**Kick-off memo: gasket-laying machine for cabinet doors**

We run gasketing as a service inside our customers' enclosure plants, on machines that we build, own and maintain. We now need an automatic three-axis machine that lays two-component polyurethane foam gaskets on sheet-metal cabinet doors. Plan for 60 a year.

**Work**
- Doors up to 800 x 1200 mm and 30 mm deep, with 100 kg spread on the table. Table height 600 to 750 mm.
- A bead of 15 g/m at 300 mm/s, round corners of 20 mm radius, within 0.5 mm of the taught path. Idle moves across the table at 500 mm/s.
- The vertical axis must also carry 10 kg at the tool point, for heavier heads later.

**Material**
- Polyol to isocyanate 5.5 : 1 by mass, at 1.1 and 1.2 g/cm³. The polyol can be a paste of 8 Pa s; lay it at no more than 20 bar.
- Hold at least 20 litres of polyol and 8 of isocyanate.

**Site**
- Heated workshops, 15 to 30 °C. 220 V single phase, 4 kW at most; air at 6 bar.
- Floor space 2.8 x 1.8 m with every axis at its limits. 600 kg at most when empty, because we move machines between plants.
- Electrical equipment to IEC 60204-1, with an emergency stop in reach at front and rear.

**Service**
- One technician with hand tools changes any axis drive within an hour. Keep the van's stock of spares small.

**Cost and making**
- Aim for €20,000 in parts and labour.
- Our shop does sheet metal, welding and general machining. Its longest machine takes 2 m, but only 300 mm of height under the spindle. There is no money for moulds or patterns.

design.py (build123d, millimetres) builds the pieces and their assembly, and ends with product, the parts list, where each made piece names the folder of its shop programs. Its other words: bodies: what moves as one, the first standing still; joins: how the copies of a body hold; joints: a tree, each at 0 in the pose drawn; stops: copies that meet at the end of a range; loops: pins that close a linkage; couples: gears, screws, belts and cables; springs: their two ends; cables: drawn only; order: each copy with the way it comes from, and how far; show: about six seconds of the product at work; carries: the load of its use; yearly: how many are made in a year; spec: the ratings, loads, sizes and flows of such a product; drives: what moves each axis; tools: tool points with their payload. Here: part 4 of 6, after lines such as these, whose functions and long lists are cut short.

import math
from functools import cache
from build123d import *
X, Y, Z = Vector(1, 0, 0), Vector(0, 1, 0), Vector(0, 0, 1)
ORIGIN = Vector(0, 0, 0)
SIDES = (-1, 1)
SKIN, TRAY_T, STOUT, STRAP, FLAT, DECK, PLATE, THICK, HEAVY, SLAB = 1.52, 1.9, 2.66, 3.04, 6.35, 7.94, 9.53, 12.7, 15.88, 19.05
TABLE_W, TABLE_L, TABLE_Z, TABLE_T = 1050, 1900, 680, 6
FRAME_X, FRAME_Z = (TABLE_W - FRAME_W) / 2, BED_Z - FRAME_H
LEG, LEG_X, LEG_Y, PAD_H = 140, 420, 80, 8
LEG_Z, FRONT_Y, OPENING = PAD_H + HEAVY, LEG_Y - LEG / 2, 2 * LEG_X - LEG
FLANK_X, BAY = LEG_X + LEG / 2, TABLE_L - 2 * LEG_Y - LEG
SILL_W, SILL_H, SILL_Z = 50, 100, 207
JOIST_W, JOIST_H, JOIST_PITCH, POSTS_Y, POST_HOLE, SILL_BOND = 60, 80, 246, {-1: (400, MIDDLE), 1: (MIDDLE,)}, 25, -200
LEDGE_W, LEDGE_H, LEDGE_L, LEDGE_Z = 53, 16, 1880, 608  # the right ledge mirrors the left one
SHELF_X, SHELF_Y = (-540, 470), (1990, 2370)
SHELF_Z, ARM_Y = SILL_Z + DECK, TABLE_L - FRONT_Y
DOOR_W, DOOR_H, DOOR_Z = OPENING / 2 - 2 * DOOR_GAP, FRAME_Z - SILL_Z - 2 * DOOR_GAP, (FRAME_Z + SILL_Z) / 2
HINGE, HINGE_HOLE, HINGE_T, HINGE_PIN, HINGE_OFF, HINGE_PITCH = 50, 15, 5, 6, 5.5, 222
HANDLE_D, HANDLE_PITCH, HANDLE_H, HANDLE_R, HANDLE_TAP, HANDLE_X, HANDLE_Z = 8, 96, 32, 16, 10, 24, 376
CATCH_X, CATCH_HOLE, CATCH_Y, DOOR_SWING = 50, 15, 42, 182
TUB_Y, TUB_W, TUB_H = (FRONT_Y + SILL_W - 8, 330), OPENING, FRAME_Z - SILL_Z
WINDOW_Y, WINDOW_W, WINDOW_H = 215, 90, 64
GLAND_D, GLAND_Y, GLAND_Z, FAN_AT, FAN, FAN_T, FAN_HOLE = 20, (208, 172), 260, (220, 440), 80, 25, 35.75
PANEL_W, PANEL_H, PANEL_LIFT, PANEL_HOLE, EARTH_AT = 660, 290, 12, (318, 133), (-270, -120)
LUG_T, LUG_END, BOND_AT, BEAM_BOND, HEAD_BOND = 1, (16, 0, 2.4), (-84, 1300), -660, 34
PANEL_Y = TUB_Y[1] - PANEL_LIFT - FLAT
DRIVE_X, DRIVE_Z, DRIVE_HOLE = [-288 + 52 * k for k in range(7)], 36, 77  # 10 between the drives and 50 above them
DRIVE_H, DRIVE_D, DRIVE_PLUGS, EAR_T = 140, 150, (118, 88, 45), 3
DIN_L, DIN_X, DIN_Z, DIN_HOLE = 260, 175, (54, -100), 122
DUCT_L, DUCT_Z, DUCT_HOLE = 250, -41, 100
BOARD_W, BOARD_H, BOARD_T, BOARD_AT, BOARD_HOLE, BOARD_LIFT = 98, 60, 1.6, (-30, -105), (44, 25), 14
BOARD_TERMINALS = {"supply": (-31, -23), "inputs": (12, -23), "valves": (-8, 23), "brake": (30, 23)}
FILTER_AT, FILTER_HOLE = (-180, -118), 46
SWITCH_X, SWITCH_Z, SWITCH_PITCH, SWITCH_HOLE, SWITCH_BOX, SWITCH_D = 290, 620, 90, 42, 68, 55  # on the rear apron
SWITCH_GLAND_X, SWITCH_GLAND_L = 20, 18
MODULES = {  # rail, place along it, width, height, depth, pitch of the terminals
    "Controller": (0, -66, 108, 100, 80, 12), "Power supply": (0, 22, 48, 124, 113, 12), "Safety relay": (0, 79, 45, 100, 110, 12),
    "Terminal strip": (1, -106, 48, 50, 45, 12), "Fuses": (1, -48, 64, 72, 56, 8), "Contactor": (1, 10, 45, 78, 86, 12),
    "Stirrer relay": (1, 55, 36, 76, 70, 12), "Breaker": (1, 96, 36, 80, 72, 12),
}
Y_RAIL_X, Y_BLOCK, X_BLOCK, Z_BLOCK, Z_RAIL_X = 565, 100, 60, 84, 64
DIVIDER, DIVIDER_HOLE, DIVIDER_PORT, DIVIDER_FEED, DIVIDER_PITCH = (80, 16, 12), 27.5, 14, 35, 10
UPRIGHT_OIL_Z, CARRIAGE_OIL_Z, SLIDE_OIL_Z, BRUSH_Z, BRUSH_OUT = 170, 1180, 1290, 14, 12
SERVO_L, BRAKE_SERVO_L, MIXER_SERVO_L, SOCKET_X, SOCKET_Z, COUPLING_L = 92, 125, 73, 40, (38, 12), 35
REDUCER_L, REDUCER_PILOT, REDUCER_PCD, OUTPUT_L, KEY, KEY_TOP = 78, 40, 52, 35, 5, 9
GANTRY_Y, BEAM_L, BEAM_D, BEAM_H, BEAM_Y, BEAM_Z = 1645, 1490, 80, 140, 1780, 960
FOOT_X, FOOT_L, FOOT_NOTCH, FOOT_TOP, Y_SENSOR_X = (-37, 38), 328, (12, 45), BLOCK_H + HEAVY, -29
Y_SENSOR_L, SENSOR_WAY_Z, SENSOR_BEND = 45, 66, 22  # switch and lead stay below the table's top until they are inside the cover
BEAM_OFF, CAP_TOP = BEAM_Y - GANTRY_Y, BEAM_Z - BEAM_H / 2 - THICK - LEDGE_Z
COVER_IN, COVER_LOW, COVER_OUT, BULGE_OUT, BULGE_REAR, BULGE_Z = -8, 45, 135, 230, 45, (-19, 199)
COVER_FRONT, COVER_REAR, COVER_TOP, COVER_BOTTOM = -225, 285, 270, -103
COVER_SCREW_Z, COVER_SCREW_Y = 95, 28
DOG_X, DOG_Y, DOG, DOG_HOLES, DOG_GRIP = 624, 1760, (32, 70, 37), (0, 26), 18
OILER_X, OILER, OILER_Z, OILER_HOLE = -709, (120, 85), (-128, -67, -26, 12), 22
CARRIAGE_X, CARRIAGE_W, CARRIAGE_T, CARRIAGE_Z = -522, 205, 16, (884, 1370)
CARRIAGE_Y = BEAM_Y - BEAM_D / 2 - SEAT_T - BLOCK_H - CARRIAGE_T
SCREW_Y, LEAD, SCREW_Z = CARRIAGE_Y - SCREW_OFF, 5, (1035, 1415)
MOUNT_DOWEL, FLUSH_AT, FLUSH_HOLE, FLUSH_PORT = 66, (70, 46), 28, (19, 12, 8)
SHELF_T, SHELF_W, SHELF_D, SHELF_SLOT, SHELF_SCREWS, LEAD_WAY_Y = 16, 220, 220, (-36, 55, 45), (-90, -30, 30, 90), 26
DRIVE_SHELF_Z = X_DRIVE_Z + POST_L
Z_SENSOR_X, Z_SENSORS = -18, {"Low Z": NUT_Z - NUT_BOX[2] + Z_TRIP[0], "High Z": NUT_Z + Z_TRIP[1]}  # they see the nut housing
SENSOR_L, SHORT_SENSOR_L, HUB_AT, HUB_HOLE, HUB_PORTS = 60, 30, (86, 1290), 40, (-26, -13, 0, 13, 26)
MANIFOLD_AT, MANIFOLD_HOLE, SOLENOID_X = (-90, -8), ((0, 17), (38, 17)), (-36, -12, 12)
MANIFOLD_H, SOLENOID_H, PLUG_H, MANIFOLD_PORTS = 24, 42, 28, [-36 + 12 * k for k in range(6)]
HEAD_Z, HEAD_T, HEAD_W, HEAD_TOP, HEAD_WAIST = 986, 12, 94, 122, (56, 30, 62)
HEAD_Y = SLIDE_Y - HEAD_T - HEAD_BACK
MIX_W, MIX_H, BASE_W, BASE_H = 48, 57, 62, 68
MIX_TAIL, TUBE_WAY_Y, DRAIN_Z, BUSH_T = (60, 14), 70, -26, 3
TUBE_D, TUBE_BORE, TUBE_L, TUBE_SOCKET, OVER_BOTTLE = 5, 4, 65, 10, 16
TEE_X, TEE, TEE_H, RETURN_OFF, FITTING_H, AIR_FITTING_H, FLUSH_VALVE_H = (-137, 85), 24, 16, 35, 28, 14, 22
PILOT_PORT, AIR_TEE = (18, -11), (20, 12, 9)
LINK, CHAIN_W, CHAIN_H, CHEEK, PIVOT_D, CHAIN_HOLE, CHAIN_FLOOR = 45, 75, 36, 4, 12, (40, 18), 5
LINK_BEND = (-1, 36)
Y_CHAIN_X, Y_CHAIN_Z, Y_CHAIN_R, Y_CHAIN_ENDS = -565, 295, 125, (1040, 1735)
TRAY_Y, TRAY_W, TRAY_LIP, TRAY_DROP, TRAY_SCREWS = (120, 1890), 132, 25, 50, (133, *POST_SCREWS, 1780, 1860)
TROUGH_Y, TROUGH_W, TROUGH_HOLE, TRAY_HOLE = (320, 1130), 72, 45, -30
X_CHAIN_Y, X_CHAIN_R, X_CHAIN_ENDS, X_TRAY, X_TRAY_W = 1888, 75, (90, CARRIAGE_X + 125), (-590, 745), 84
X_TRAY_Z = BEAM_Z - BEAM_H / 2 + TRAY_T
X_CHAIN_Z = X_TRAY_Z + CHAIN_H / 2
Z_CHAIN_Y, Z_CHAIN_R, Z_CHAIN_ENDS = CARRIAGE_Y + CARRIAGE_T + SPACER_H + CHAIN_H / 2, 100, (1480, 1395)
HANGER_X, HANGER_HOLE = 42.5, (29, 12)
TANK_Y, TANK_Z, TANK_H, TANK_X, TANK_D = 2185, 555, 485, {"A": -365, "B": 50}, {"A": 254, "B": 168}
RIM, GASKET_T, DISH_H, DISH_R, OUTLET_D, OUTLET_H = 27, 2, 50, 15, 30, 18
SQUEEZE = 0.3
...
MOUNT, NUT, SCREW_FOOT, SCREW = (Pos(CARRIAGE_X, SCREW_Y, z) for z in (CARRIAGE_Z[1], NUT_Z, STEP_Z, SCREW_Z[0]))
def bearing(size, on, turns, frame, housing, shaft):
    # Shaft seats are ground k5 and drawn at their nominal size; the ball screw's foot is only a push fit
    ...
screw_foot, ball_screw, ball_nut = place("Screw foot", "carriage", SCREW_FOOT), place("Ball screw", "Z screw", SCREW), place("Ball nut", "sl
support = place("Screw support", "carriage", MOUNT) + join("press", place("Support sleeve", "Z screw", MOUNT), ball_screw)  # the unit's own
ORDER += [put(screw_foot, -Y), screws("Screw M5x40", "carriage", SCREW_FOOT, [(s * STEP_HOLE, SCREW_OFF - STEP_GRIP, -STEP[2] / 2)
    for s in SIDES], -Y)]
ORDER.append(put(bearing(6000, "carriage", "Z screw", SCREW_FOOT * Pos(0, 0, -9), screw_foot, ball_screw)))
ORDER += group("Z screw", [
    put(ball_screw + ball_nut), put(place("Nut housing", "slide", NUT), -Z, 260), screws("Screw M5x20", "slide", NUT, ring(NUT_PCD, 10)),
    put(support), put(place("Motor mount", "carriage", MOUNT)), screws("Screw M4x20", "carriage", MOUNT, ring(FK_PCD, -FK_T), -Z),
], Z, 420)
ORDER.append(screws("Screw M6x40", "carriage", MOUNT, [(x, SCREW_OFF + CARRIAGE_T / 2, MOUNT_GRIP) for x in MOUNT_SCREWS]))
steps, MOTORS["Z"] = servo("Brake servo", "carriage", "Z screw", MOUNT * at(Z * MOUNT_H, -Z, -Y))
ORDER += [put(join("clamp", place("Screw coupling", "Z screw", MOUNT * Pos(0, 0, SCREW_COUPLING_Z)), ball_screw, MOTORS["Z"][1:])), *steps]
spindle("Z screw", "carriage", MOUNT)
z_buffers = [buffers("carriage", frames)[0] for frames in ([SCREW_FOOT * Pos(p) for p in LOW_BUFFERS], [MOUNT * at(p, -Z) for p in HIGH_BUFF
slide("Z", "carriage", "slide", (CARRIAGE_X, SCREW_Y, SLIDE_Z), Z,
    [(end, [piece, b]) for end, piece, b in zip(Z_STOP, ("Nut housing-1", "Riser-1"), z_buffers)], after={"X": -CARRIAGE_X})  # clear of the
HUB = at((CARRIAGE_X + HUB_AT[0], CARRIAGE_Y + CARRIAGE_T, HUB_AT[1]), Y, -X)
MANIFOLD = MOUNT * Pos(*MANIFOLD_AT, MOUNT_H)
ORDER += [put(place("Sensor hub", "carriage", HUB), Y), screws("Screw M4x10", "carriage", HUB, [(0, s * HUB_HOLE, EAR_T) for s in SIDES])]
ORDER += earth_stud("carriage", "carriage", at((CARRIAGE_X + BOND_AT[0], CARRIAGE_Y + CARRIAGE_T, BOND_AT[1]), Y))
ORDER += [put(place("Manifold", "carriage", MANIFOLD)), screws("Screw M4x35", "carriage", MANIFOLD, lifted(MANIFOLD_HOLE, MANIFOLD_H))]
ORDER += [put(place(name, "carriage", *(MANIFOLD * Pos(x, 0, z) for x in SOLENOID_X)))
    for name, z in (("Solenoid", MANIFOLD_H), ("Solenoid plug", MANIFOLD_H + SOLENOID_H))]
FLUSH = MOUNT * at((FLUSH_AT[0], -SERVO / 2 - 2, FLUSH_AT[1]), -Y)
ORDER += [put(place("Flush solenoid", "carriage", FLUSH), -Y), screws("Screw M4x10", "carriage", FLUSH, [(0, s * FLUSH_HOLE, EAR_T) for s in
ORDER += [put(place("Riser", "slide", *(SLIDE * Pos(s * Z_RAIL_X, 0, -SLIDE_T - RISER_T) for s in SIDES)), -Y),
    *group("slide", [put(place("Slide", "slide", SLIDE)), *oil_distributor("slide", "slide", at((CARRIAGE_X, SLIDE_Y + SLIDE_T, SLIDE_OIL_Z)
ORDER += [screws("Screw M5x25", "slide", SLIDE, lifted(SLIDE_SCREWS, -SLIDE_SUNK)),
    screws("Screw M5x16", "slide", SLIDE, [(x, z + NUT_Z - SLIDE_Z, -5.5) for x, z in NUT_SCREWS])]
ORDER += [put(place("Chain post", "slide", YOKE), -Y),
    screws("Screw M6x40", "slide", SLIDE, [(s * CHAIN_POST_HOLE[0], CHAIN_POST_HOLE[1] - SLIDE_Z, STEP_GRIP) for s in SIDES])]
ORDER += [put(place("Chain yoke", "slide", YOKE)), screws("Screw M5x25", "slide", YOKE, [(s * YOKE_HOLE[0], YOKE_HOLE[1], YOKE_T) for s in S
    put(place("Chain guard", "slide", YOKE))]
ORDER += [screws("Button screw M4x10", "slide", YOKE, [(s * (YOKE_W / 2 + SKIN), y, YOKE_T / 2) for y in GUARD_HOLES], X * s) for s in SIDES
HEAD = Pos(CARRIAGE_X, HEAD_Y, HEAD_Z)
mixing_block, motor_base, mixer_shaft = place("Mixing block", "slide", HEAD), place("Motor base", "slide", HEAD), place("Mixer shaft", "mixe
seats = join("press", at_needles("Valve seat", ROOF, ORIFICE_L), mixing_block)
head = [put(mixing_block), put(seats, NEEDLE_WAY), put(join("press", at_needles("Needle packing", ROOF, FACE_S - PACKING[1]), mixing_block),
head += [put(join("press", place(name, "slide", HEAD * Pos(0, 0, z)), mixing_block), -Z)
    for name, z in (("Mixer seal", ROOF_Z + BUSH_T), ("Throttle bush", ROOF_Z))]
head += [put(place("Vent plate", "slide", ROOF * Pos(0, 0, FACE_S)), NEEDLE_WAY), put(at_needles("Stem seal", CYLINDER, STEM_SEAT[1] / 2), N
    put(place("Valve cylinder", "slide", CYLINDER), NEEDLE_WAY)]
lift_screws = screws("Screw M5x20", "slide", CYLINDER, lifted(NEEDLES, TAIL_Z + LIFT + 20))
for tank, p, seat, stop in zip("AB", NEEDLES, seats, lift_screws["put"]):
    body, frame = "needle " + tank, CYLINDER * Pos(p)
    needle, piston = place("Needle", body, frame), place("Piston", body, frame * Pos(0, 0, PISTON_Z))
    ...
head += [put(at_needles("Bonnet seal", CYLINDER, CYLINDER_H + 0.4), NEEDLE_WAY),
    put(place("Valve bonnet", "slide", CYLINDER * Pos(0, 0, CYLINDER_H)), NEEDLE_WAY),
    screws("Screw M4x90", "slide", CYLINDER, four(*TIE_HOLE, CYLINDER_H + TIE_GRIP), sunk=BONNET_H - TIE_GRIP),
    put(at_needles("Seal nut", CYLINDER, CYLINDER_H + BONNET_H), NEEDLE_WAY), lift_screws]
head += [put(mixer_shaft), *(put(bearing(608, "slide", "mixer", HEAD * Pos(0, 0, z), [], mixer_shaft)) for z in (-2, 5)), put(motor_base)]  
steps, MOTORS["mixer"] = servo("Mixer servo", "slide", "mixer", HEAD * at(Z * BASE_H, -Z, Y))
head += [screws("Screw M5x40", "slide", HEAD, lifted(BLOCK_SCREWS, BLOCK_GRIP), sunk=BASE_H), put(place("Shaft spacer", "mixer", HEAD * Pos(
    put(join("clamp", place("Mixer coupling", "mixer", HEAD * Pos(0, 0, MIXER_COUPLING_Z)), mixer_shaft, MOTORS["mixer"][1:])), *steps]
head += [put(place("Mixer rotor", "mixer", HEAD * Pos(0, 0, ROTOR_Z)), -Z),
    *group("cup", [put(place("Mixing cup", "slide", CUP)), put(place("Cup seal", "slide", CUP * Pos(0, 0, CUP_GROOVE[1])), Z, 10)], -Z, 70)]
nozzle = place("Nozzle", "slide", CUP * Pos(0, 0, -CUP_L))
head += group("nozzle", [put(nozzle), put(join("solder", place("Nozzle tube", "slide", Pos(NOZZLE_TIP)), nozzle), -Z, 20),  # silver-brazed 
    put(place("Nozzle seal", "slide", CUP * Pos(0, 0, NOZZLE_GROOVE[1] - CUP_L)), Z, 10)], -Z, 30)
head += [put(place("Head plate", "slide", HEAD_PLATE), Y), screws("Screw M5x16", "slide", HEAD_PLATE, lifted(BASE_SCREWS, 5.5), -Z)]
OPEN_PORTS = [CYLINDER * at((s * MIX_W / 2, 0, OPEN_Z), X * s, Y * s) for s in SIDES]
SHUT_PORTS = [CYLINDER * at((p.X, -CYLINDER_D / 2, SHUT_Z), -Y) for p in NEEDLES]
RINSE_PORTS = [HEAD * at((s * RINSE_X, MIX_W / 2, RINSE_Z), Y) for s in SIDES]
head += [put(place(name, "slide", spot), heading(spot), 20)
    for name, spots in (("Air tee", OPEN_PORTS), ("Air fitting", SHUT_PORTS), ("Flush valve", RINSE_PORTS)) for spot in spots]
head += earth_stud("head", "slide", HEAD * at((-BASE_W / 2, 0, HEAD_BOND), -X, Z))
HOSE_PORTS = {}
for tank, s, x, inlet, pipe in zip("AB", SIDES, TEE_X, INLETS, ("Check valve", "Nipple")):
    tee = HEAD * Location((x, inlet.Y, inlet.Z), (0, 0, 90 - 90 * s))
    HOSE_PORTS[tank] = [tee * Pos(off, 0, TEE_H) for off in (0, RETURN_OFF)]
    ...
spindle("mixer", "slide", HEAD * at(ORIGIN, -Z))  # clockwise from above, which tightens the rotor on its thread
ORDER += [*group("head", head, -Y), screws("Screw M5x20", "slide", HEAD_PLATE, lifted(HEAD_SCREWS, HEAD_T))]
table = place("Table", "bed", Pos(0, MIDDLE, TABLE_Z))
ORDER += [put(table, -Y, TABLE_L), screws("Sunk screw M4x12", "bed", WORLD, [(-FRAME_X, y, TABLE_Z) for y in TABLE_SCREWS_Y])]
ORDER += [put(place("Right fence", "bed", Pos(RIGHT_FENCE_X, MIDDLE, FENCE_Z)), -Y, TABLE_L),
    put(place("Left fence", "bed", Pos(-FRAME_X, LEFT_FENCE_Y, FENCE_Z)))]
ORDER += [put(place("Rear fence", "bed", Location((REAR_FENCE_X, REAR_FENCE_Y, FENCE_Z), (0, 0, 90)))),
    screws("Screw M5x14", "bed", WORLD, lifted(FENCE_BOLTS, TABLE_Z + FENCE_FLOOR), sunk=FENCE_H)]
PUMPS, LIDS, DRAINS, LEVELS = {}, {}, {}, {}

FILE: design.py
for tank in "AB":
    name, frame = "pump " + tank, at((PUMP_X[tank], PUMP_Y, SHELF_Z + BRACKET / 2), -Y)
    PUMPS[tank] = frame * Pos(0, 0, BRACKET)
    steps, output = geared_servo(name, "bed", frame, BRACKET_T, "Screw M5x14", (0, 90))
    pump = place("Pump " + tank, "bed", PUMPS[tank]) + place("Pump shaft " + tank, name, PUMPS[tank])
    coupling = join("clamp", place("Pump coupling", name, frame * at(Z * (OUTPUT_L + 3.5), -Z)), output, pump[1:])
    steps += [put(pump, -Y), screws("Screw M6x60", "bed", PUMPS[tank], ring(2 * PUMP_HOLE, PUMP_L, 4, 0)),
        put(place("Pump relief", "bed", PUMPS[tank] * Pos(*RELIEF_AT, PUMP_L)), -Y, 20),
        put(place("Pressure sensor", "bed", PUMPS[tank] * Pos(0, 0, PUMP_L)), -Y, 20)]
    ORDER += group(name, [put(place("Pump bracket", "bed", frame * Pos(0, 0, BRACKET / 2))), put(coupling, X), *steps])
ORDER.append(screws("Screw M6x14", "bed", WORLD, lifted(PUMP_FEET, SILL_Z), -Z))
for name, (x, y) in (("Air unit", AIR_AT), ("Flush pot", POT_AT)):
    ORDER.append(put(place(name, "bed", Location((x, y, SHELF_Z), (0, 0, 90)))))
ORDER.append(screws("Screw M5x10", "bed", WORLD, lifted(STAND_FEET, SHELF_Z + EAR_T)))
VENTS = {tank: Pos(AIR_AT[0] + s * TOWER_Y, AIR_AT[1], SHELF_Z + STAND_H) for tank, s in zip("AB", SIDES)}
ORDER.append(put(place("Vent valve", "bed", *VENTS.values()), Z, 20))
for tank in "AB":
    base = Pos(TANK_X[tank], TANK_Y, TANK_Z)
    top = LIDS[tank] = Pos(TANK_X[tank], TANK_Y, LID_Z)
    DRAINS[tank] = base * Pos(0, 0, -DISH_H - OUTLET_H)
    shell = place("Shell " + tank, "bed", base * Rot(0, 0, LEVEL_ANGLE[tank]))
    level = LEVELS[tank] = SPOT[shell[0]] * at((TANK_D[tank] / 2 + LEVEL_OUT, 0, LEVEL_Z), X)
    bottom = join("weld", place("Bottom " + tank, "bed", base), shell)
    steps = [put(shell), put(bottom, -Z), put(join("weld", place("Tank outlet", "bed", base * Pos(0, 0, -DISH_H)), bottom), -Z),
        put(join("weld", place("Flange " + tank, "bed", base * Pos(0, 0, TANK_H)), shell)),
        put(join("weld", place("Tank outlet", "bed", level), shell), heading(level), 30)]
    for angle in TANK_LEG_ANGLES:
        spot = base * Rot(0, 0, angle) * Pos(TANK_D[tank] / 2, 0, SHELF_Z - TANK_Z)
        steps.append(put(join("weld", place("Tank leg", "bed", spot), shell), heading(spot, X)))
    ORDER += [*group("tank " + tank, [*steps, put(place("Strainer", "bed", DRAINS[tank]), -Z),
        put(place("Level switch", "bed", level), heading(level), 40)]),
        *on_washers("Screw M8x16", "bed", WORLD, lifted(tank_toes(tank), SHELF_Z + FLAT))]
    ORDER.append(put(place("Gasket " + tank, "bed", top * Pos(0, 0, SQUEEZE / 2 - THICK))))
    lid = place("Lid " + tank, "bed", top)
    if tank == "A":
        gland = join("weld", place("Stirrer gland", "bed", top), lid)
        foot, motor = Pos(TANK_X[tank], TANK_Y, STIRRER_Z[0]), top * Pos(0, 0, PILLAR_H + PLATE)
        shaft = place("Stirrer shaft", "stirrer", foot)
        MOTORS["stirrer"] = place("Gearmotor", "bed", motor) + place("Gearmotor shaft", "stirrer", motor)
        lean = top * Location(Y * FILLER_Y, (-SPOUT_LEAN, 0, 0))
        spout, neck = join("weld", place("Filler spout", "bed", lean), lid), lean * Pos(0, 0, SPOUT_L)
        steps = [
            put(spout), put(join("weld", place("Filler neck", "bed", neck), spout), heading(neck)),
            put(gland), put(join("weld", place("Pillar", "bed", *(top * Pos(p) for p in ring(PILLAR_PCD))), lid)),
            put(join("press", place("Stirrer seal", "bed", top * Pos(0, 0, GLAND_SEAL_Z[0])), gland), -Z),
            put(bearing(6001, "bed", "stirrer", top * Pos(0, 0, GLAND_BEARING_Z[0]), gland, shaft)),
            put(place("Circlip", "bed", top * Pos(0, 0, GLAND_BEARING_Z[1])), Z, 20),
            *group("stirrer", [put(shaft), put(join("weld", place("Paddle", "stirrer", foot * at(Y * -STIRRER_D / 2, -Y)), shaft), -Y)], -Z, 80),
            put(join("clamp", place("Stirrer coupling", "stirrer", Pos(TANK_X[tank], TANK_Y, STIRRER_Z[1] + 3)), shaft, MOTORS["stirrer"][1:])),
            put(place("Stirrer plate", "bed", top * Pos(0, 0, PILLAR_H))), put(MOTORS["stirrer"]),
                screws("Screw M6x90", "bed", motor, ring(PILLAR_PCD, GEARBOX_H)),
        ]
        spindle("stirrer", "bed", top)
    else:
        neck = top
        steps = [put(join("weld", place("Filler neck", "bed", neck), lid))]
    fittings = {"gauge": "Gauge", "air": "Lid fitting", "relief": "Relief valve", "return": "Lid fitting"}
    if tank == "A":
        fittings |= {"air": "Tank regulator", "return": "Wide fitting"}
    steps += [put(place(fittings[port], "bed", top * Pos(*p, 0)), Z, 20) for port, p in LID_PORTS[tank].items()]
    steps += [put(place(name, "bed", neck * Pos(0, 0, z)), heading(neck), 50) for name, z in (("Filler seal", NECK_GROOVE[1]), ("Filler cap", NECK_H))]
    ORDER += [*group("lid " + tank, [put(lid), *steps], Z, 520), screws("Screw M8x25", "bed", top, lid_screws(tank))]

# Cabinet
PANEL = at((0, PANEL_Y, DOOR_Z), -Y)
for k, (box, knob) in enumerate((("Stop box", "Stop button"), ("Reset box", "Reset button"), ("Isolator", "Isolator knob")), -1):
    frame = SWITCHES * Pos(k * SWITCH_PITCH, 0, 0)
    ORDER.append(put(place(box, "bed", frame) + place(knob, "bed", frame * Pos(0, 0, SWITCH_D)), Y))
ORDER.append(screws("Screw M4x8", "bed", SWITCHES, lifted(SWITCH_SCREWS, EAR_T)))
backplate = place("Backplate", "bed", PANEL)
din_rails = place("DIN rail", "bed", *(PANEL * Pos(DIN_X, z, 0) for z in DIN_Z))
steps = [put(backplate), put(join("press", place("Board standoff", "bed", *(PANEL * Pos(*p, -FLAT) for p in BOARD_SCREWS)), backplate), Y),
    put(din_rails, -Y), screws("Button screw M4x8", "bed", PANEL, lifted(DIN_SCREWS, 1))]
steps.append(put(place("Servo drive", "bed", *(PANEL * Pos(x, DRIVE_Z, 0) for x in DRIVE_X)) + place("Duct", "bed",
    PANEL * Pos(DIN_X, DUCT_Z, 0)) + place("Mains filter", "bed", PANEL * Location((*FILTER_AT, 0), (0, 0, 90))), -Y))
steps.append(screws("Screw M4x10", "bed", PANEL, lifted(DRIVE_SCREWS + DUCT_SCREWS + FILTER_SCREWS, EAR_T)))
steps += earth_stud("backplate", "bed", PANEL * Pos(*EARTH_AT, 0))
BOARD = PANEL * Pos(*BOARD_AT, BOARD_LIFT - FLAT)
steps += [put(place("Driver board", "bed", BOARD), -Y), screws("Screw M3x6", "bed", BOARD, four(*BOARD_HOLE, BOARD_T))]
steps += [put(join("snap", place(name, "bed", PANEL * Pos(DIN_X + x, DIN_Z[k], 0)), [din_rails[k]]), -Y) for name, (k, x, *_) in MODULES.items()]
ORDER += [*group("backplate", steps, -Y, 400), screws("Screw M5x12", "bed", PANEL, four(*PANEL_HOLE))]
ORDER.append(put(join("snap", place("Grommet", "bed", Pos(-TUB_W / 2, WINDOW_Y, Y_CHAIN_Z)), tub), X, 20))
FAN_SEAT = at((TUB_W / 2 - SKIN, *FAN_AT), -X)
ORDER += [put(place("Fan", "bed", FAN_SEAT), -Y, 300), screws("Screw M4x35", "bed", FAN_SEAT, four(FAN_HOLE, FAN_HOLE, -SKIN), -Z)]
ORDER += [put(place("Nut M4", "bed", *(FAN_SEAT * Pos(p) for p in four(FAN_HOLE, FAN_HOLE, FAN_T))), -X, 15),
    *earth_stud("bed", "bed", Pos(SILL_BOND, CATCH_Y, SILL_Z))]
ORDER += [put(place("Gland", "bed", *(at((TUB_W / 2, y, GLAND_Z), X) for y in GLAND_Y)), X, 20),
    put(place("Gland nut", "bed", *(at((TUB_W / 2 - SKIN, y, GLAND_Z), -X) for y in GLAND_Y)), -X, 20)]

# Cable chains: fixed pivot, the way that the chain leaves it, the way that it bends, radius, moving pivot along the run, links, bodies
CHAINS = {
    "Y": (Vector(Y_CHAIN_X, Y_CHAIN_ENDS[0], Y_CHAIN_Z), -Y, Z, Y_CHAIN_R, Y_CHAIN_ENDS[0] - Y_CHAIN_ENDS[1], 28, "bed", "gantry"),
    "X": (Vector(X_CHAIN_ENDS[0], X_CHAIN_Y, X_CHAIN_Z), X, Z, X_CHAIN_R, X_CHAIN_ENDS[1] - X_CHAIN_ENDS[0], 19, "gantry", "carriage"),
    "Z": (Vector(CARRIAGE_X, Z_CHAIN_Y, Z_CHAIN_ENDS[0]), Z, -Y, Z_CHAIN_R, Z_CHAIN_ENDS[1] - Z_CHAIN_ENDS[0], 19, "carriage", "slide"),
}


@cache
def chain_pose(axis, travel=0.0):
    """Each link's pivot and slope in the chain's plane, once the axis has moved by travel."""
    _, run, _, radius, end, count, *_ = CHAINS[axis]
    end += travel * sum(run)

    def track(s, bend):
        turn = min(max(s - bend, 0) / radius, math.pi)
        return min(s, bend) + radius * math.sin(turn) - max(s - bend - math.pi * radius, 0), radius * (1 - math.cos(turn))

    bend = (count * LINK - math.pi * radius + end) / 2
    for _ in range(4):
        s, pivots = 0, [(0, 0)]
        for _ in range(count):
            for _ in range(5):
                s += LINK - math.dist(track(s, bend), pivots[-1])
            pivots.append(track(s, bend))
        bend += (end - pivots[-1][0]) / 2
    return pivots, [math.degrees(math.atan2(abs(b[1] - a[1]), b[0] - a[0])) for a, b in zip(pivots, pivots[1:])]


def chain_bends(axis, travel=0.0):
    slopes = chain_pose(axis, travel)[1]
    return [b - a for a, b in zip([0] + slopes, slopes)]


LINKS = {}
ORDER += [put(place("Chain hanger", "gantry", SIDE[-1] * Pos(0, HANGER_Y, 0)), -X),
    screws("Screw M5x12", "gantry", SIDE[-1], [(-HANGER_HOLE[0], HANGER_Y + s * HANGER_HOLE[1], FOOT_TOP + STRAP) for s in SIDES])]
ORDER.append(put(place("Chain spacer", "carriage", Pos(X_CHAIN_ENDS[1] - CHAIN_HOLE[0], X_CHAIN_Y, DRIVE_SHELF_Z),
    at((CARRIAGE_X, CARRIAGE_Y + CARRIAGE_T, Z_CHAIN_ENDS[0] - CHAIN_HOLE[0]), -Y, Z)), Y))
for axis, lengths, sheets in (("Y", (16, 16), (STOUT, STRAP)), ("X", (16, 40), (TRAY_T, 0)), ("Z", (40, 16), (0, 0))):
    start, run, rise, _, _, count, on, moves = CHAINS[axis]
    pivots, slopes = chain_pose(axis)
    frames = [at(start, rise, run) * Location((s, 0, h), (0, -slope, 0)) for (s, h), slope in zip(pivots, slopes + [180])]
    bodies = [on] + [f"{axis} chain {k + 1}" for k in range(count)]
    LINKS[axis] = list(zip(bodies[1:], frames))
    flip = Rot(180 * (axis == "Z"), 0, 0)
    ends = [at(start, rise, run) * flip, frames[-1] * flip]
    parts = place("Chain anchor", on, ends[0])
    for k, bend in enumerate(chain_bends(axis)):
        parts += place("Chain link", bodies[k + 1], frames[k])
        swing = [LINK_BEND[0] * (k > 0) - bend, LINK_BEND[1] - bend]
        JOINTS.append({"name": bodies[k + 1], "type": "hinge", "on": bodies[k], "moves": bodies[k + 1], "at": point(frames[k]),
            "axis": run.cross(rise), "range": swing, "limp": True})
    parts += place("Chain end", moves, ends[1])
    steps = [put(parts[:1]), *(put([part], heading(frame, X), LINK) for part, frame in zip(parts[1:], frames))]
    for s in SIDES:
        pins = [join("press", place("Chain pivot", body, frame * at(Y * (s * CHAIN_W / 2), Y * s)), [part])[0]
            for body, frame, part in zip(bodies, frames, parts)]
        steps.append(put(pins, heading(frames[0], Y * s), 15))
    ORDER += group(axis + " chain", steps, run, {"Y": TABLE_L, "X": BEAM_L, "Z": 300}[axis])
    for body, frame, way, length, sheet in zip((on, moves), ends, SIDES, lengths, sheets):
        bolts = [(way * CHAIN_HOLE[0], s * CHAIN_HOLE[1], CHAIN_FLOOR - CHAIN_H / 2) for s in SIDES]
        ORDER.append(screws(f"Sunk screw M5x{length}", body, frame, bolts, sunk=CHAIN_H))
        if sheet:
            ORDER.append(put(place("Nut M5", body, *(frame * at(p, -Z) for p in lifted(bolts, -CHAIN_H / 2 - sheet))), heading(frame, -Z), 15))

# Covers, doors and what lies on the table
for s in SIDES:
    front, rear, side = (place(f"{HAND[s]} cover {part}", "gantry", SIDE[s]) for part in ("front", "rear", "side"))
    step = place("Cover step", "gantry", SIDE[s] * Location(Z * (sum(BULGE_Z) / 2), (0, 90 - 90 * s, 0)))
    ORDER += group(HAND[s] + " cover", [put(front), put(join("weld", rear, front), Y), put(join("weld", side, front, rear), X * s),
        put(join("weld", step, side), X * s)], X * s)
    fixings = (((0, COVER_FRONT - SKIN, COVER_SCREW_Z), -Y), ((0, COVER_SCREW_Y, COVER_TOP + SKIN), Z),
        ((s * COVER_OUT, BEAM_OFF, CAP_TOP - THICK / 2), X * s))
    ORDER += [screws("Button screw M5x10", "gantry", SIDE[s], [p], out) for p, out in fixings]
OIL = Pos(OILER_X, BEAM_Y - BEAM_D / 2, BEAM_TOP)
ORDER += [put([place("Oiler " + part, "gantry", OIL)[0] for part in ("lid", "body", "tank")], Z, 200),
    screws("Screw M5x12", "gantry", WORLD, [(OILER_X + s * OILER_HOLE, DOG_Y, BEAM_TOP + EAR_T) for s in SIDES])]
for s in SIDES:
    body, turn = HAND[s].lower() + " door", (0, 90 - 90 * s, 0)
    for frame in (at((s * CATCH_X, CATCH_Y, FRAME_Z), -Z, -X), Pos(s * CATCH_X, CATCH_Y, SILL_Z)):
        catch = place("Catch", "bed", frame)
        ORDER += [put(catch, -Y), screws("Screw M4x10", "bed", frame, [(h * CATCH_HOLE, 0, 3) for h in SIDES])]
    door = place(HAND[s] + " door", body, Location((s * OPENING / 4, FRONT_Y, DOOR_Z), turn))
    knuckles = [Location((s * OPENING / 2, FRONT_Y - HINGE_OFF, DOOR_Z + h * HINGE_PITCH / 2), turn) for h in SIDES]
    inner, outer = ([Vector(s * (OPENING / 2 + e * HINGE_HOLE), FRONT_Y - HINGE_T, DOOR_Z + z) for z in HINGE_Z] for e in SIDES)
    steps = [put(door), *(put(place("Hinge frame leaf", "bed", spot) + place("Hinge door leaf", body, spot), -Y) for spot in knuckles),
        screws("Sunk screw M5x16", body, WORLD, inner, -Y)]
    steps.append(put(place("Nut M5", body, *(at(p + Y * (HINGE_T + SKIN), Y) for p in inner)), Y, 20))
    if s > 0:
        grip = at((HANDLE_X, FRONT_Y, HANDLE_Z), -Y, Z)
        steps += [put(place("Handle", body, grip), -Y), screws("Button screw M4x8", body, grip, [(h * HANDLE_PITCH / 2, 0, -SKIN)
            for h in SIDES], -Z)]
    ORDER += [*group(body, steps, -Y), screws("Sunk screw M5x12", "bed", WORLD, outer, -Y)]
    JOINTS.append({"name": body, "type": "hinge", "on": "bed", "moves": body, "at": point(knuckles[0]), "axis": Z * s, "range": [0, DOOR_SWING],
        "holds_by": catch + door})
PENDANT = Pos(*PENDANT_AT, TABLE_Z)
BOOT = PENDANT * at(Z * (PENDANT_H / 2), -X)
pendant = join("rests", place("Pendant", "bed", PENDANT), table) + place("Pendant boot", "bed", BOOT)
pendant += place("Pendant stop", "bed", PENDANT * at((PENDANT_STOP_X, -PENDANT_SIDE[1], PENDANT_H / 2), -Y))
pendant += place("Pendant grip", "bed", *(PENDANT * Location(Z * (PENDANT_H / 2), (turn, 0, 0)) for turn in (0, 180)))
ORDER.append(put(pendant + [place("Pendant " + part, "bed", PENDANT * Pos(0, 0, PENDANT_H))[0] for part in ("bezel", "screen", "keypad")]))
raised = {name: Z * OVER_BOTTLE for body in ("slide", "mixer", "needle A", "needle B") for name in BODIES[body]}
ORDER += [put(join("rests", place("Bottle", "bed", Pos(BOTTLE_X, HEAD_Y, TABLE_Z)), table), X, 200) | {"aside": raised},
    put(join("rests", place("Drip tray", "bed", Pos(*DRIP_AT, TABLE_Z)), table), X, 200)]
panels = join("rests", place("Work panel", "bed", *(Pos(x, WORK_Y, TABLE_Z) for x in WORK_X)), table)
ORDER += [put(panels), put(join("glue", place("Bead", "bed", Pos(WORK_X[1], WORK_Y, TABLE_Z + WORK_T)), panels[1:]))]

# ---------------------------------------------------------------- cables and hoses
# Rails: 220 V 25 A from the 4 mm2 cord, through the 32 A isolator, the C25 residual-current breaker and the 30 A filter; 4 mm2 as far as the fuses. Behind
#   the 32 A contactor each of the seven servo drives (2.8 A, 8.4 A peak) and the stirrer's relay (0.8 A) has its own 6.3 A fuse and 0.75 mm2 lead.
#   24 V 5 A from the power supply, on the strip's 4 A fuse terminal, feeds controller, safety relay, fan, oiler and board.
# Each servo has a power lead and an encoder lead to its own drive. The Z brake (0.3 A) has two cores of the Z power lead, and is board output 5.
# Board outputs 1 to 4 switch the solenoids of needle and return A, needle and return B, the purge air and the flush liquid (0.2 A each). The Y switches and
#   the level switches go straight to the controller's inputs, the X and Z switches through the hub. The pressure sensors go to its 4-20 mA inputs.
# The stop buttons on the pendant and the rear apron lie in series in both channels of the safety relay. Its instant contacts tell the controller, which
#   clears its outputs, and the drives, which brake; 0.2 s later its delayed contacts open the drives' STO, the contactor and the board's 24 V, so that
#   brake and needles close. Only the reset button, in series with the contactor's mirror contact, closes the relay again.
# Every mains lead has an earth core; backplate, bed, beam, carriage and head have earth studs.

CABLES = []
POWER, SIGNAL, LOW_VOLTS, EARTH, HOSE, AIR = "black rubber", "dark grey plastic", "grey plastic", "green plastic", "#e9e6dc plastic", "#dfe3e8 plastic"
LANES = {  # across and up in the Y and X chains
    "A feed": (-22, 6), "A return": (-16.5, -6), "B feed": (-11.5, 8.5), "B return": (-7, 0), "air": (-5.5, -8.5), "flush": (-25.5, -9.5),
    "Left Y": (3, -11), "Right Y": (24.5, -1), "hub": (17.5, -9.5), "valves": (24.5, 9.5), "oiler": (24.5, 4), "earth": (24.5, -5.5), "oil": (24.5, -10),
}
SERVO_LANES = [(3, 9.5), (3, 2), (3, -5), (10.5, 9.5), (10.5, 2.5)], [(10.5, -4), (10.5, -10), (17.5, 9.5), (17.5, 3), (17.5, -3)]


def cable(d, finish, *stations):
    CABLES.append({"d": d, "finish": finish, "through": [[body, Vector(p), Vector(way).normalized()] for body, p, way in stations]})


def port(body, frame, p, way):
    return body, point(frame, p), heading(frame, way)


def lane(trunk, across, up):
    """One cable's stations in a bundle; a trunk's station is body, middle, heading and the bundle's wide way."""
    return [(body, Vector(p) + wide * across + way.cross(wide) * up, way) for body, p, way, wide in trunk]


def through_chain(axis, wide):
    start, run, _, _, _, _, on, moves = CHAINS[axis]
    links = [(body, point(frame, X * (LINK / 2)), heading(frame, X), wide) for body, frame in LINKS[axis]]
    return [(on, start - run * 60, run, wide), *links, (moves, links[-1][1] - run * (LINK / 2 + 60), -run, wide)]


def terminal(name, x, side):
    """Where a lead leaves a module of the backplate, at its top (1) or bottom (-1) row."""
    k, middle, _, h, depth, _ = MODULES[name]
    return Vector(DIN_X + middle + x, DIN_Z[k] + side * (h / 2 - 7), depth - 14)


def jumper(d, finish, a, b, height=0):
    """A lead between two forward-facing terminals of the backplate."""
    crown = (a + b) / 2
    crown.Z = max(a.Z + 25, b.Z + 25, height)
    cable(d, finish, port("bed", PANEL, a, Z), *([port("bed", PANEL, (a.X, a.Y, crown.Z - 24), Z)] if crown.Z - a.Z > 40 else []),
        port("bed", PANEL, crown, Vector(b.X - a.X, b.Y - a.Y)),
          *([port("bed", PANEL, (b.X, b.Y, crown.Z - 24), -Z)] if crown.Z - b.Z > 40 else []), port("bed", PANEL, b, -Z))


def socket(name, body, k, length=SERVO_L):
    """The last station of a servo's power (0) or encoder (1) lead."""
    return port(body, SPOT[MOTORS[name][0]], (SOCKET_X, 0, SOCKET_Z[k] - length), -X)


def lug(name, way=-X):
    return port(*LUGS[name], LUG_END, way)


def switch_end(name, body):
    return port(body, SENSORS[name], ORIGIN, -Z)


WIDE_BEND, FLAT_BEND, IN_COVER_X = 63, 48, Y_RAIL_X + 91
TROUGH_X, TURN_Y, RISER_X = SILL_W - FLANK_X + TROUGH_W / 2, TROUGH_Y[1], Y_CHAIN_X - WIDE_BEND - FLAT_BEND
TURN_R, UPPER_Z = (TROUGH_X - Y_CHAIN_X) / 2, Y_CHAIN_Z + 2 * Y_CHAIN_R
OUT_OF_CABINET = [("bed", (-TUB_W / 2, WINDOW_Y, Y_CHAIN_Z), -X, -Y), ("bed", (TROUGH_X, WINDOW_Y + 55, Y_CHAIN_Z), Y, -X),
    ("bed", (TROUGH_X, TURN_Y, Y_CHAIN_Z), Y, -X)]
TO_TRAY = [("bed", (TROUGH_X - TURN_R, TURN_Y + TURN_R, Y_CHAIN_Z), -X, -Y), ("bed", (Y_CHAIN_X, TURN_Y, Y_CHAIN_Z), -Y, X)]
TO_GANTRY = [*through_chain("Y", X), ("gantry", (Y_CHAIN_X, X_CHAIN_Y - WIDE_BEND, UPPER_Z), Y, X),
    ("gantry", (Y_CHAIN_X - WIDE_BEND, X_CHAIN_Y, UPPER_Z), -X, Y), ("gantry", (RISER_X, X_CHAIN_Y, UPPER_Z + FLAT_BEND), Z, Y)]
TO_CARRIAGE = [("gantry", (RISER_X, X_CHAIN_Y, X_CHAIN_Z - FLAT_BEND), Z, Y), ("gantry", (RISER_X + FLAT_BEND, X_CHAIN_Y, X_CHAIN_Z), X, Y),
    *through_chain("X", Y), ("carriage", (CARRIAGE_X, X_CHAIN_Y, X_CHAIN_Z + 2 * X_CHAIN_R + 65), Z, Y)]
TO_HEAD = through_chain("Z", X)
WIRES_TO_GANTRY = OUT_OF_CABINET + TO_TRAY + TO_GANTRY
WIRES_TO_CARRIAGE = WIRES_TO_GANTRY + TO_CARRIAGE
HOSES_TO_CARRIAGE = [("bed", (Y_CHAIN_X, TRAY_Y[1], Y_CHAIN_Z), -Y, X)] + TO_GANTRY + TO_CARRIAGE


def from_drive(n, k, across, up):
    return [port("bed", PANEL, (DRIVE_X[n], DRIVE_Z - DRIVE_H / 2 - EAR_T, DRIVE_PLUGS[k]), -Y),
        ("bed", (DRIVE_X[n] - 45, WINDOW_Y - across, Y_CHAIN_Z + up), -X)]


def from_terminal(p, across, up):
    return [port("bed", PANEL, p, Z), port("bed", PANEL, (p.X - 5, (p.Y + Y_CHAIN_Z - DOOR_Z) / 2, 125), (-12, Y_CHAIN_Z - DOOR_Z - p.Y, 0)),
        ("bed", (min(p.X - 90, 20), WINDOW_Y - across, Y_CHAIN_Z + up), -X)]


def across_beam(behind):
    """Behind the beam, on the tray arms, from the left cover to the right one."""
    y, z = BEAM_Y + BEAM_D / 2 + behind, X_TRAY_Z + 2
    return [("gantry", (15 - IN_COVER_X, y + 4, z - 50), Z), ("gantry", (65 - IN_COVER_X, y, z), X), ("gantry", (IN_COVER_X - 50, y, z), X),
        ("gantry", (IN_COVER_X, y + 4, z - 50), -Z)]


def servo_lead(n, k, trunk):
    return [*from_drive(n, k, *SERVO_LANES[k][n]), *lane(trunk, *SERVO_LANES[k][n])]


def panel_lead(start, trunk, across, up):
    return [*from_terminal(start, across, up), *lane(trunk, across, up)]


for k, (d, finish) in enumerate(((7, POWER), (6, SIGNAL))):
    for n, s in enumerate(SIDES):
        way = across_beam(8 + 7 * k) if s > 0 else []
        cable(d, finish, *servo_lead(n, k, WIRES_TO_GANTRY), *way, ("gantry", (s * (IN_COVER_X + 16 + 8 * k), GANTRY_Y + 90, 705 + 9 * k), -Y),
            ("gantry", (s * (Y_RAIL_X + COVER_OUT + 12), GANTRY_Y, 705 + 9 * k), X * s), socket(HAND[s] + " pinion", "gantry", k))
    cable(d, finish, *servo_lead(2, k, WIRES_TO_CARRIAGE), socket("X pinion", "carriage", k))
    end = socket("Z", "carriage", k, BRAKE_SERVO_L)
    cable(d, finish, *servo_lead(3, k, WIRES_TO_CARRIAGE), ("carriage", (CARRIAGE_X + 46, Z_CHAIN_Y + 10 * k, 1410), Z),
        ("carriage", (CARRIAGE_X + 46, SCREW_Y + 20, end[1].Z), -Y), ("carriage", end[1] + X * 46, -Y), ("carriage", end[1] + Vector(23, -23, 0), -X), end)
    end = socket("mixer", "slide", k, MIXER_SERVO_L)
    cable(d, finish, *servo_lead(4, k, WIRES_TO_CARRIAGE), *lane(TO_HEAD, 8 * k - 4, -8), ("slide", end[1] + Vector(0, 33 - 9 * k, 33), -Z), end)
    for n, tank in enumerate("AB"):
        end, across = socket("pump " + tank, "bed", k), -16 - 8 * n
        cable(d, finish, *from_drive(5 + n, k, across, 8 * k - 8), *lane(OUT_OF_CABINET, across, 8 * k - 8), ("bed", (end[1].X - 80, ARM_Y, 330), Y),
            ("bed", end[1] + Vector(0, -40, 40 + 9 * k), Y), end)

# Switches, valves, oiler, pressure sensors and stirrer
for s, x, way in ((-1, -48, []), (1, -36, across_beam(21))):
    name, z = HAND[s] + " Y", LEDGE_Z + SENSOR_WAY_Z
    cable(4, SIGNAL, *panel_lead(terminal("Controller", x, -1), WIRES_TO_GANTRY, *LANES[name]), *way,
        ("gantry", (s * IN_COVER_X, GANTRY_Y + 50, z + 2 * SENSOR_BEND), -Y),
        *(("gantry", (s * (Y_RAIL_X + THICK / 2 + k * SENSOR_BEND), GANTRY_Y, z + k * SENSOR_BEND), run) for k, run in ((2, X * -s), (1, -Z), (0, X * -s))),
        ("gantry", (s * (Y_RAIL_X + Y_SENSOR_X / 2), GANTRY_Y, z), X * -s), switch_end(name, "gantry"))
hub = [port("carriage", HUB, (0, y, 26), Z) for y in HUB_PORTS]
cable(6, SIGNAL, *panel_lead(terminal("Controller", -24, -1), WIRES_TO_CARRIAGE, *LANES["hub"]), ("carriage", hub[4][1] + Y * 70, -Y),
    ("carriage", hub[4][1], -Y))
cable(4, SIGNAL, hub[0], switch_end("Right X", "carriage"))
cable(4, SIGNAL, hub[1], ("carriage", (CARRIAGE_X + 30, 1775, 1275), -X), ("carriage", (CARRIAGE_X - 50, 1770, 1265), -X),
    switch_end("Left X", "carriage"))
cable(4, SIGNAL, hub[2], port("carriage", CARRIAGE_BACK, (50, 48, 1275), (-1, 0, -0.6)),
    *(port("carriage", CARRIAGE_BACK, (Z_SENSOR_X, LEAD_WAY_Y, z), -Z) for z in (CARRIAGE_OIL_Z, Z_SENSORS["Low Z"] + 14)), switch_end("Low Z", "carriage"))
cable(4, SIGNAL, hub[3], ("carriage", (CARRIAGE_X + 25, 1775, 1285), (-1, 0, -0.4)), switch_end("High Z", "carriage"))
BOARD_PLUGS = {name: Vector(BOARD_AT[0] + x, BOARD_AT[1] + y + math.copysign(6, y), BOARD_LIFT - FLAT + BOARD_T + 4)
    for name, (x, y) in BOARD_TERMINALS.items()}
plugs = [point(MANIFOLD, (x, 0, MANIFOLD_H + SOLENOID_H + PLUG_H)) for x in SOLENOID_X]
cable(5, SIGNAL, *panel_lead(BOARD_PLUGS["valves"], WIRES_TO_CARRIAGE, *LANES["valves"]), ("carriage", plugs[2] + Vector(0, 130, -150), Z),
    ("carriage", plugs[2] + Vector(0, 22, 18), -Y), ("carriage", plugs[2], -Z))
for a, b in zip(plugs, plugs[1:]):
    cable(3, "red plastic", ("carriage", b, Z), ("carriage", (a + b) / 2 + Z * 11, -X), ("carriage", a, -Z))
cable(3, "red plastic", ("carriage", plugs[2], Z), ("carriage", plugs[2] + Vector(10, 20, 14), (0.5, 1, 0)), port("carriage", MOUNT, (0, 50, 150), X),
    port("carriage", FLUSH, (0, 56, -20), Z), port("carriage", FLUSH, (0, 15, 20), -Y))
cable(5, POWER, *panel_lead(terminal("Controller", -12, -1), WIRES_TO_GANTRY + TO_CARRIAGE[:1], *LANES["oiler"]),
    ("gantry", (OILER_X, 1850, BEAM_TOP - 25), Z), ("gantry", (OILER_X, 1815, BEAM_TOP + 7), -Y), port("gantry", OIL, Z * 7, -Y))
for tank, x, across, aside in (("A", 12, -22, 35), ("B", 36, -27, -50)):
    tip = point(PUMPS[tank], Z * (PUMP_L + SENSOR_L))
    cable(4, SIGNAL, *panel_lead(terminal("Controller", x, -1), OUT_OF_CABINET, across, 8),
        ("bed", (tip.X - 40, ARM_Y - LEG, tip.Z), Y), ("bed", (tip.X - 20, ARM_Y, tip.Z), Y), ("bed", tip, Y))
    drop, run, floor = point(LEVELS[tank], Z * (LEVEL_L[1] + 20)), TANK_X[tank] + aside, SHELF_Z + 3
    cable(4, SIGNAL, *panel_lead(terminal("Controller", -x, 1), OUT_OF_CABINET, across + 18, 8),
        *(("bed", (run, y, floor), Y) for y in (ARM_Y - LEG - 10, drop.Y - 20)), *(("bed", (along, drop.Y, floor), X) for along in (run + 20, drop.X - 20)),
        *(("bed", (drop.X, drop.Y, z), Z) for z in (floor + 20, drop.Z - 20)), port("bed", LEVELS[tank], Z * LEVEL_L[1], -Z))
end = port("bed", SPOT[MOTORS["stirrer"][0]], (0, 62, 112), -Y)
cable(7, POWER, *panel_lead(terminal("Stirrer relay", 0, -1), OUT_OF_CABINET, -16, 8), ("bed", (-300, 1750, 230), Y),
    ("bed", (-300, TANK_Y + 90, 230), Y), ("bed", (-320, TANK_Y + 175, 330), Z), port("bed", LIDS["A"], (-85, 165, 0), Z),
    ("bed", end[1] + Vector(-45, 55, -8), (1, -0.6, 0.4)), end)

# Inside the cabinet; the 8 mm leads are pairs of 4 mm2 cores
FILTER_ENDS = [Vector(FILTER_AT[0] + s * 30, FILTER_AT[1], 36) for s in SIDES]
FUSE_X = row(MODULES["Fuses"][2] + 12, MODULES["Fuses"][-1])
for d, finish, a, b, height in (
    (8, POWER, terminal("Breaker", -12, -1), FILTER_ENDS[0], 185),
    (8, POWER, FILTER_ENDS[1], terminal("Terminal strip", 6, -1), 70),
    (8, POWER, terminal("Terminal strip", 6, 1), terminal("Contactor", -18, 1), 115),
    (8, POWER, terminal("Contactor", 18, -1), terminal("Fuses", FUSE_X[4], -1), 105),
    (6, POWER, terminal("Terminal strip", 18, 1), terminal("Power supply", -6, -1), 135),
    (6, POWER, terminal("Fuses", FUSE_X[-1], 1), terminal("Stirrer relay", 12, 1), 105),
    (4, LOW_VOLTS, terminal("Power supply", -18, 1), terminal("Controller", 24, 1), 0),
    (4, LOW_VOLTS, terminal("Power supply", 6, 1), terminal("Safety relay", -6, 1), 0),
    (4, LOW_VOLTS, terminal("Safety relay", -6, -1), terminal("Contactor", 6, 1), 0),  # coil
    (4, SIGNAL, terminal("Safety relay", 18, 1), terminal("Contactor", 18, 1), 145),  # mirror contact
    (4, LOW_VOLTS, terminal("Safety relay", -18, -1), BOARD_PLUGS["supply"], 180),
    (4, SIGNAL, terminal("Safety relay", -18, 1), terminal("Controller", 48, 1), 135),
    (4, SIGNAL, terminal("Controller", 24, -1), terminal("Safety relay", 6, -1), 160),  # the two pairs of the pendant's stop button, straight from its plug
    (4, SIGNAL, terminal("Safety relay", 6, 1), Vector(DRIVE_X[-1], DRIVE_Z + 60, DRIVE_D), 0),  # quick stop and STO
    (4, SIGNAL, terminal("Controller", 0, -1), BOARD_PLUGS["inputs"], 150),
    (4, SIGNAL, terminal("Controller", 48, -1), terminal("Stirrer relay", -12, 1), 0),
    (4, LOW_VOLTS, BOARD_PLUGS["brake"], Vector(DRIVE_X[3], DRIVE_Z - 55, DRIVE_D), 0),
    (5, SIGNAL, terminal("Controller", -48, 1), Vector(DRIVE_X[-1], DRIVE_Z + 30, DRIVE_D + 8), 0),
    *((6, POWER, terminal("Fuses", fuse, 1), Vector(x, DRIVE_Z - 30, DRIVE_D), 185 + 7 * k) for k, (fuse, x) in enumerate(zip(FUSE_X, DRIVE_X[::-1]))),
):
    jumper(d, finish, a, b, height)
for a, b in zip(DRIVE_X, DRIVE_X[1:]):
    jumper(5, SIGNAL, Vector(b, DRIVE_Z + 10, DRIVE_D + 8), Vector(a, DRIVE_Z + 30, DRIVE_D + 8))
    jumper(4, SIGNAL, Vector(b, DRIVE_Z + 48, DRIVE_D), Vector(a, DRIVE_Z + 60, DRIVE_D))
for finish, x, off in (("red plastic", 18, 0), ("black plastic", -6, -4)):
    cable(2, finish, port("bed", PANEL, terminal("Power supply", x, 1), Z), ("bed", (270, 170 + off, 470), X),
        port("bed", FAN_SEAT, (-38, off - 20, 25), -Z))
earth = terminal("Terminal strip", -18, -1)
cable(4, EARTH, port("bed", PANEL, earth, Z), port("bed", PANEL, (earth.X - 40, -146, 50), -X), port("bed", PANEL, (EARTH_AT[0] + 50, -146, 30), -X),
    lug("backplate"))
cable(4, EARTH, port("bed", PANEL, terminal("Terminal strip", -6, -1), Z), ("bed", (0, 110, SILL_Z + 12), (-1, -0.5, 0)),
    ("bed", lug("bed")[1] + Vector(50, 12, 6), (-1, -0.4, 0)), lug("bed"))
end = lug("carriage")
cable(3, EARTH, *panel_lead(terminal("Terminal strip", -18, 1), WIRES_TO_GANTRY + TO_CARRIAGE[:1], *LANES["earth"]), lug("beam"))

cable(3, EARTH, lug("beam", X), ("gantry", (BEAM_BOND, X_CHAIN_Y - 30, X_CHAIN_Z - 8), Y), *lane(TO_CARRIAGE[1:], *LANES["earth"]),
    ("carriage", end[1] + Vector(20, 95, 0), -Y), ("carriage", end[1] + Vector(20, 20, 0), -Y), end)
cable(3, EARTH, lug("carriage", X), ("carriage", end[1] + Vector(55, 30, 30), (1, 0.5, 1)), *lane(TO_HEAD, -12, -8),
    ("slide", lug("head")[1] + Vector(-3, 0, 105), -Z), lug("head"))


# Mains cord, isolator, stop and reset buttons; their leads are tied along the right stretcher

def box_gland(box, side, way=-Y):
    return port("bed", SWITCHES, (box * SWITCH_PITCH + side * SWITCH_GLAND_X, -SWITCH_BOX / 2 - SWITCH_GLAND_L, SWITCH_D / 2), way)


cable(11, POWER, ("bed", (180, SHELF_Y[1], 6), -Y), ("bed", (180, SHELF_Y[0] + 40, 6), -Y), ("bed", box_gland(1, 1)[1] - Z * 460, Z), box_gland(1, 1, Y))
cable(6, POWER, box_gland(0, -1), ("bed", box_gland(0, -1)[1] + Vector(25, 0, -25), X), box_gland(-1, 1, Y))
for d, box, y, z, cores in (
    (11, 1, GLAND_Y[0], SILL_Z - 10, ((8, POWER, terminal("Breaker", -12, 1)), (4, EARTH, terminal("Terminal strip", -6, 1)))),
    (7, -1, GLAND_Y[1], SILL_Z - 22, ((5, SIGNAL, terminal("Safety relay", 18, -1)),)),
):
    x, inside = FLANK_X - SILL_W - 6, ("bed", (TUB_W / 2 - 12, y, GLAND_Z), -X)
    cable(d, POWER, box_gland(box, -1), ("bed", (300 - 10 * box, ARM_Y, 440), (0.5 * box - 0.5, -1, -0.4)), ("bed", (310 - 10 * box, ARM_Y - LEG, 340), (0.3, -1, -1)),
        *(("bed", (x, along, z), -Y) for along in (1500, 420)), ("bed", (x, y + 50, GLAND_Z), -Y), ("bed", (TUB_W / 2 + 30, y, GLAND_Z), -X), inside)
    for core, finish, end in cores:
        end = point(PANEL, end)
        cable(core, finish, inside, *([("bed", end + Vector(22, -55, -20), (-1, 0.6, 1))] if core < 8 else []), ("bed", end, Y))

# Pendant lead
cable(7, POWER, port("bed", BOOT, Z * BOOT_L, Z), ("bed", (-596, 264, 672), (-0.6, -0.3, -1)), ("bed", (-611, 240, 615), (0, -0.4, -1)),
    ("bed", (-617, 135, 525), (0, -0.4, -1)), ("bed", (-603, 128, 405), (0.3, 0, -1)),
      ("bed", (-535, 135, 292), (0.6, 0.4, -0.4)), ("bed", (-550, 185, 284), -X), ("bed", (-588, 155, 284), -Y), ("bed", (-550, 128, 283), X),
          ("bed", (-520, 160, 315), (0, 0.5, 1)), ("bed", (-590, 190, 402), -X),
      ("bed", (-626, 172, 382), -Z), ("bed", (-575, 165, 350), X), ("bed", (-440, 185, 322), X), ("bed", (-TUB_W / 2, 180, 318), X),
          ("bed", (60, 150, 318), X), port("bed", PANEL, terminal("Controller", 24, -1), -Z))


# Hoses: tank, strainer, pump, head and back; air to the tanks, the flush pot and the manifold
# The liquids run in braided PTFE hose for 100 bar, of the high-flex kind (smooth bore, convoluted outside) that bends to R25; plain-wall hose would kink.

def along_shelf(across, up):
    return [("bed", (-200, 1945 - across, Y_CHAIN_Z + up - 16), -X), ("bed", (Y_CHAIN_X + 55, 1945 - across, Y_CHAIN_Z + up), -X),
        *lane(HOSES_TO_CARRIAGE, across, up)]


def fan_out(across, up, above):
    """Over the Z chain, and down to a point above a port of the head."""
    stations = lane(TO_HEAD, across, up)
    return [*stations, ("slide", (stations[-1][1] + above) / 2, above - stations[-1][1] + Z * 40), ("slide", above, -Z)]


def liquid_hose(d, finish, stations, across, fitting, tail=8):
    end = point(fitting, Z * FITTING_H)
    *chain, middle, above = fan_out(across, 12 - d / 2, end + Z * 55)
    cable(d, finish, *stations, *chain)
    cable(tail, finish, chain[-1], middle, above, ("slide", end, -Z))


for tank, s, d, over in (("A", -1, 13, (-9, -22)), ("B", 1, 8, (14, 23))):
    inlet, outlet = (point(PUMPS[tank], (e * PUMP_PORT[0], PUMP_PORT[1], PUMP_L / 2)) for e in SIDES)
    drain = point(DRAINS[tank], Z * -STRAINER_L)
    cable(14, HOSE, ("bed", drain, -Z), ("bed", drain + Vector(55, 0, -55 + 12 * s), X), ("bed", (150, TANK_Y - 5, drain.Z - 45 + 12 * s),
        (1, -0.3, 0.3)), ("bed", inlet + Vector(-15, 48, 52), (0.3, -1, 0)), ("bed", inlet, -Z))
    liquid_hose(d, "#dcd3a4 plastic" if s < 0 else HOSE, [("bed", outlet, Z), ("bed", outlet + Vector(-35, -45, 52), (-1, -1, 0)),
        *along_shelf(*LANES[tank + " feed"])], over[0], HOSE_PORTS[tank][0], d)
    back = point(LIDS[tank], (*LID_PORTS[tank]["return"], FITTING_H))
    drop = Vector(back.X - 25 * (s < 0), TANK_Y + TANK_D[tank] / 2 + 45, back.Z - 30)
    liquid_hose(d, HOSE, [("bed", back, Z), ("bed", (back + drop) / 2 + Z * 80, (drop.X - back.X, drop.Y - back.Y, 0)), ("bed", drop, -Z),
        ("bed", (drop.X, drop.Y, 760), -Z), ("bed", (-130 + 85 * s, drop.Y - 40, 560), (-s, -1, -1)), ("bed", (-66 + 6 * s, TANK_Y + 20, 420), (0, -1, -1)),
        ("bed", (-66 + 6 * s, TANK_Y - 140, 285), -Y), *along_shelf(*LANES[tank + " return"])], over[1], HOSE_PORTS[tank][1])
    inlet = port("bed", LIDS[tank], (*LID_PORTS[tank]["air"], 51 if s < 0 else FITTING_H), -Z)
    side = Vector(TANK_X[tank] + 80, TANK_Y + TANK_D[tank] / 2 + 30, LID_Z)
    cable(6, AIR, port("bed", VENTS[tank], Z * VENT_VALVE_H, Z), ("bed", (side.X, side.Y, 700), Z), ("bed", side, Z),
        ("bed", inlet[1] + Vector(0, 28, 25), -Y), inlet)
air_in, *valve_lines, purge_line = [point(MANIFOLD, (x, 29, MANIFOLD_H / 2)) for x in MANIFOLD_PORTS]
air_top, pot_top = (Vector(*p, SHELF_Z + STAND_H) for p in (AIR_AT, POT_AT))
cable(10, AIR, ("bed", (AIR_AT[0] + 200, SHELF_Y[1] + 30, 5), -X), ("bed", (AIR_AT[0], SHELF_Y[1] + 30, SILL_Z - 35), Z),
    ("bed", (AIR_AT[0], AIR_AT[1] + 25, SHELF_Z + 17), -Y))  # shop air
cable(6, AIR, ("bed", air_top - Vector(TOWER_Y, 20, 15), -Y), ("bed", pot_top + Vector(0, 55, 40), -Y), ("bed", pot_top + Y * 15, -Z))
cable(8, AIR, ("bed", air_top - Vector(TOWER_Y, 20, 90), -Y), ("bed", (-88, POT_AT[1], 320), -Y), *along_shelf(*LANES["air"]),
    ("carriage", air_in + Vector(0, 75, -90), Z), ("carriage", air_in, -Y))
flush_out, flush_in = (Vector(FLUSH_PORT[0], s * FLUSH_PORT[1], FLUSH_PORT[2]) for s in SIDES)
cable(6, AIR, ("bed", pot_top - Y * 15, Z), ("bed", pot_top + Vector(20, -45, 35), (0.5, -1, 0)), ("bed", (-105, 1975, 380), -Z),
    *along_shelf(*LANES["flush"]), port("carriage", FLUSH, flush_in + Vector(36, -20, -110), (0, 0.5, 1)),
    port("carriage", FLUSH, flush_in + Vector(32, 0, -24), Z), port("carriage", FLUSH, flush_in, -X))


def from_manifold(start, across):
    low = Vector((start.X + CARRIAGE_X + across) / 2, Z_CHAIN_Y, Z_CHAIN_ENDS[0] - 105)
    return [("carriage", start, Y), ("carriage", (start.X - 8, Z_CHAIN_Y, start.Z - 40), -Z), ("carriage", low, X)]


def to_chamber(s, across, up):
    """Behind the mixer's servo and through its base to a check valve of the chamber."""
    return [*fan_out(across, up, point(HEAD, (s * 16, TUBE_WAY_Y, HEAD_TOP))), *(port("slide", HEAD, (s * 3, TUBE_WAY_Y, z), -Z) for z in (BASE_H, -10)),
        port("slide", RINSE_PORTS[s > 0], Z * FLUSH_VALVE_H, -Z)]


for tank, s, tee, fitting, starts, lanes in zip("AB", SIDES, OPEN_PORTS, SHUT_PORTS, (valve_lines[:2], valve_lines[2:]), ((-24, -18), (14, 9))):
    (height, branch, z), up = AIR_TEE, 2 * s - 2
    cable(4, AIR, *from_manifold(starts[0], lanes[0]), *fan_out(lanes[0], up, point(tee, (0, branch + 45, z)) + Z * 25), port("slide", tee, (0, branch, z), -Y))
    pilot = point(HOSE_PORTS[tank][1]) + Vector(0, -PILOT_PORT[0], PILOT_PORT[1] - TEE_H)
    cable(4, AIR, port("slide", tee, Z * height, Z), ("slide", pilot + Vector(0, -15, 15), -Z), ("slide", pilot, Y))
    end = port("slide", fitting, Z * AIR_FITTING_H, -Z)
    cable(4, AIR, *from_manifold(starts[1], lanes[1]), *fan_out(lanes[1], up, end[1] + Vector(0, -40, 85)), ("slide", end[1] + Vector(0, -16, 0), (0, 1, -0.6)), end)
cable(4, AIR, *from_manifold(purge_line, 3), *to_chamber(-1, 3, 0))
cable(4, HOSE, port("carriage", FLUSH, flush_out, X), port("carriage", FLUSH, flush_out + Vector(28, -4, -24), -Z),  # tied to the outside of the Z chain
    port("carriage", CARRIAGE_BACK, (80, 44, CARRIAGE_Z[1]), -X), *to_chamber(1, CHAIN_W / 2 + 2.5, 0))


# Oil: the lubricator feeds four distributors, and they meter it to the twelve guide blocks, the ball nut and the three pinions

def oil_line(*stations):
    cable(4, AIR, *stations)


def oil_main(name, side, way=-Y):
    return port(*DIVIDERS[name], (side * DIVIDER_FEED, DIVIDER_PORT, DIVIDER[2] / 2), way)


def oil_outlet(name, k):
    return port(*DIVIDERS[name], (k * DIVIDER_PITCH, -DIVIDER_PORT, DIVIDER[2] / 2), -Y)


def oil_brush(name):
    return port(*BRUSHES[name + " pinion"], Z * BRUSH_OUT, -Z)


def in_cover(s, *stations):
    """Stations beside an upright; x counts outboard."""
    return [port("gantry", SIDE[s], (s * x, y, z), (s * way[0], *way[1:])) for x, y, z, *way in stations]


TO_DIVIDER = ((100, BEAM_OFF, 190, 0, -1, 0), (35, 55, 212, -1, -0.8, 0))
oil_line(port("gantry", OIL, (-45, -1, -55), Y), port("gantry", OIL, (-45, 75, -60), Y), *in_cover(-1, (118, 192, 275, 0, 0, -1), *TO_DIVIDER),
    oil_main("Left", -1))
oil_line(oil_main("Left", 1, Y), *in_cover(-1, (45, -5, 218, 0.8, 1, 0), (92, BEAM_OFF, 185, 0, 1, 0)), *across_beam(3), *in_cover(1, *TO_DIVIDER),
    oil_main("Right", 1))
oil_line(port("gantry", OIL, (-45, -1, -40), Y), port("gantry", OIL, (-45, 90, -45), Y), *lane(TO_CARRIAGE[1:], *LANES["oil"]),
    *(port("carriage", CARRIAGE_BACK, (-42, y, CARRIAGE_OIL_Z + 38), -Y) for y in (125, 30)), oil_main("carriage", 1))
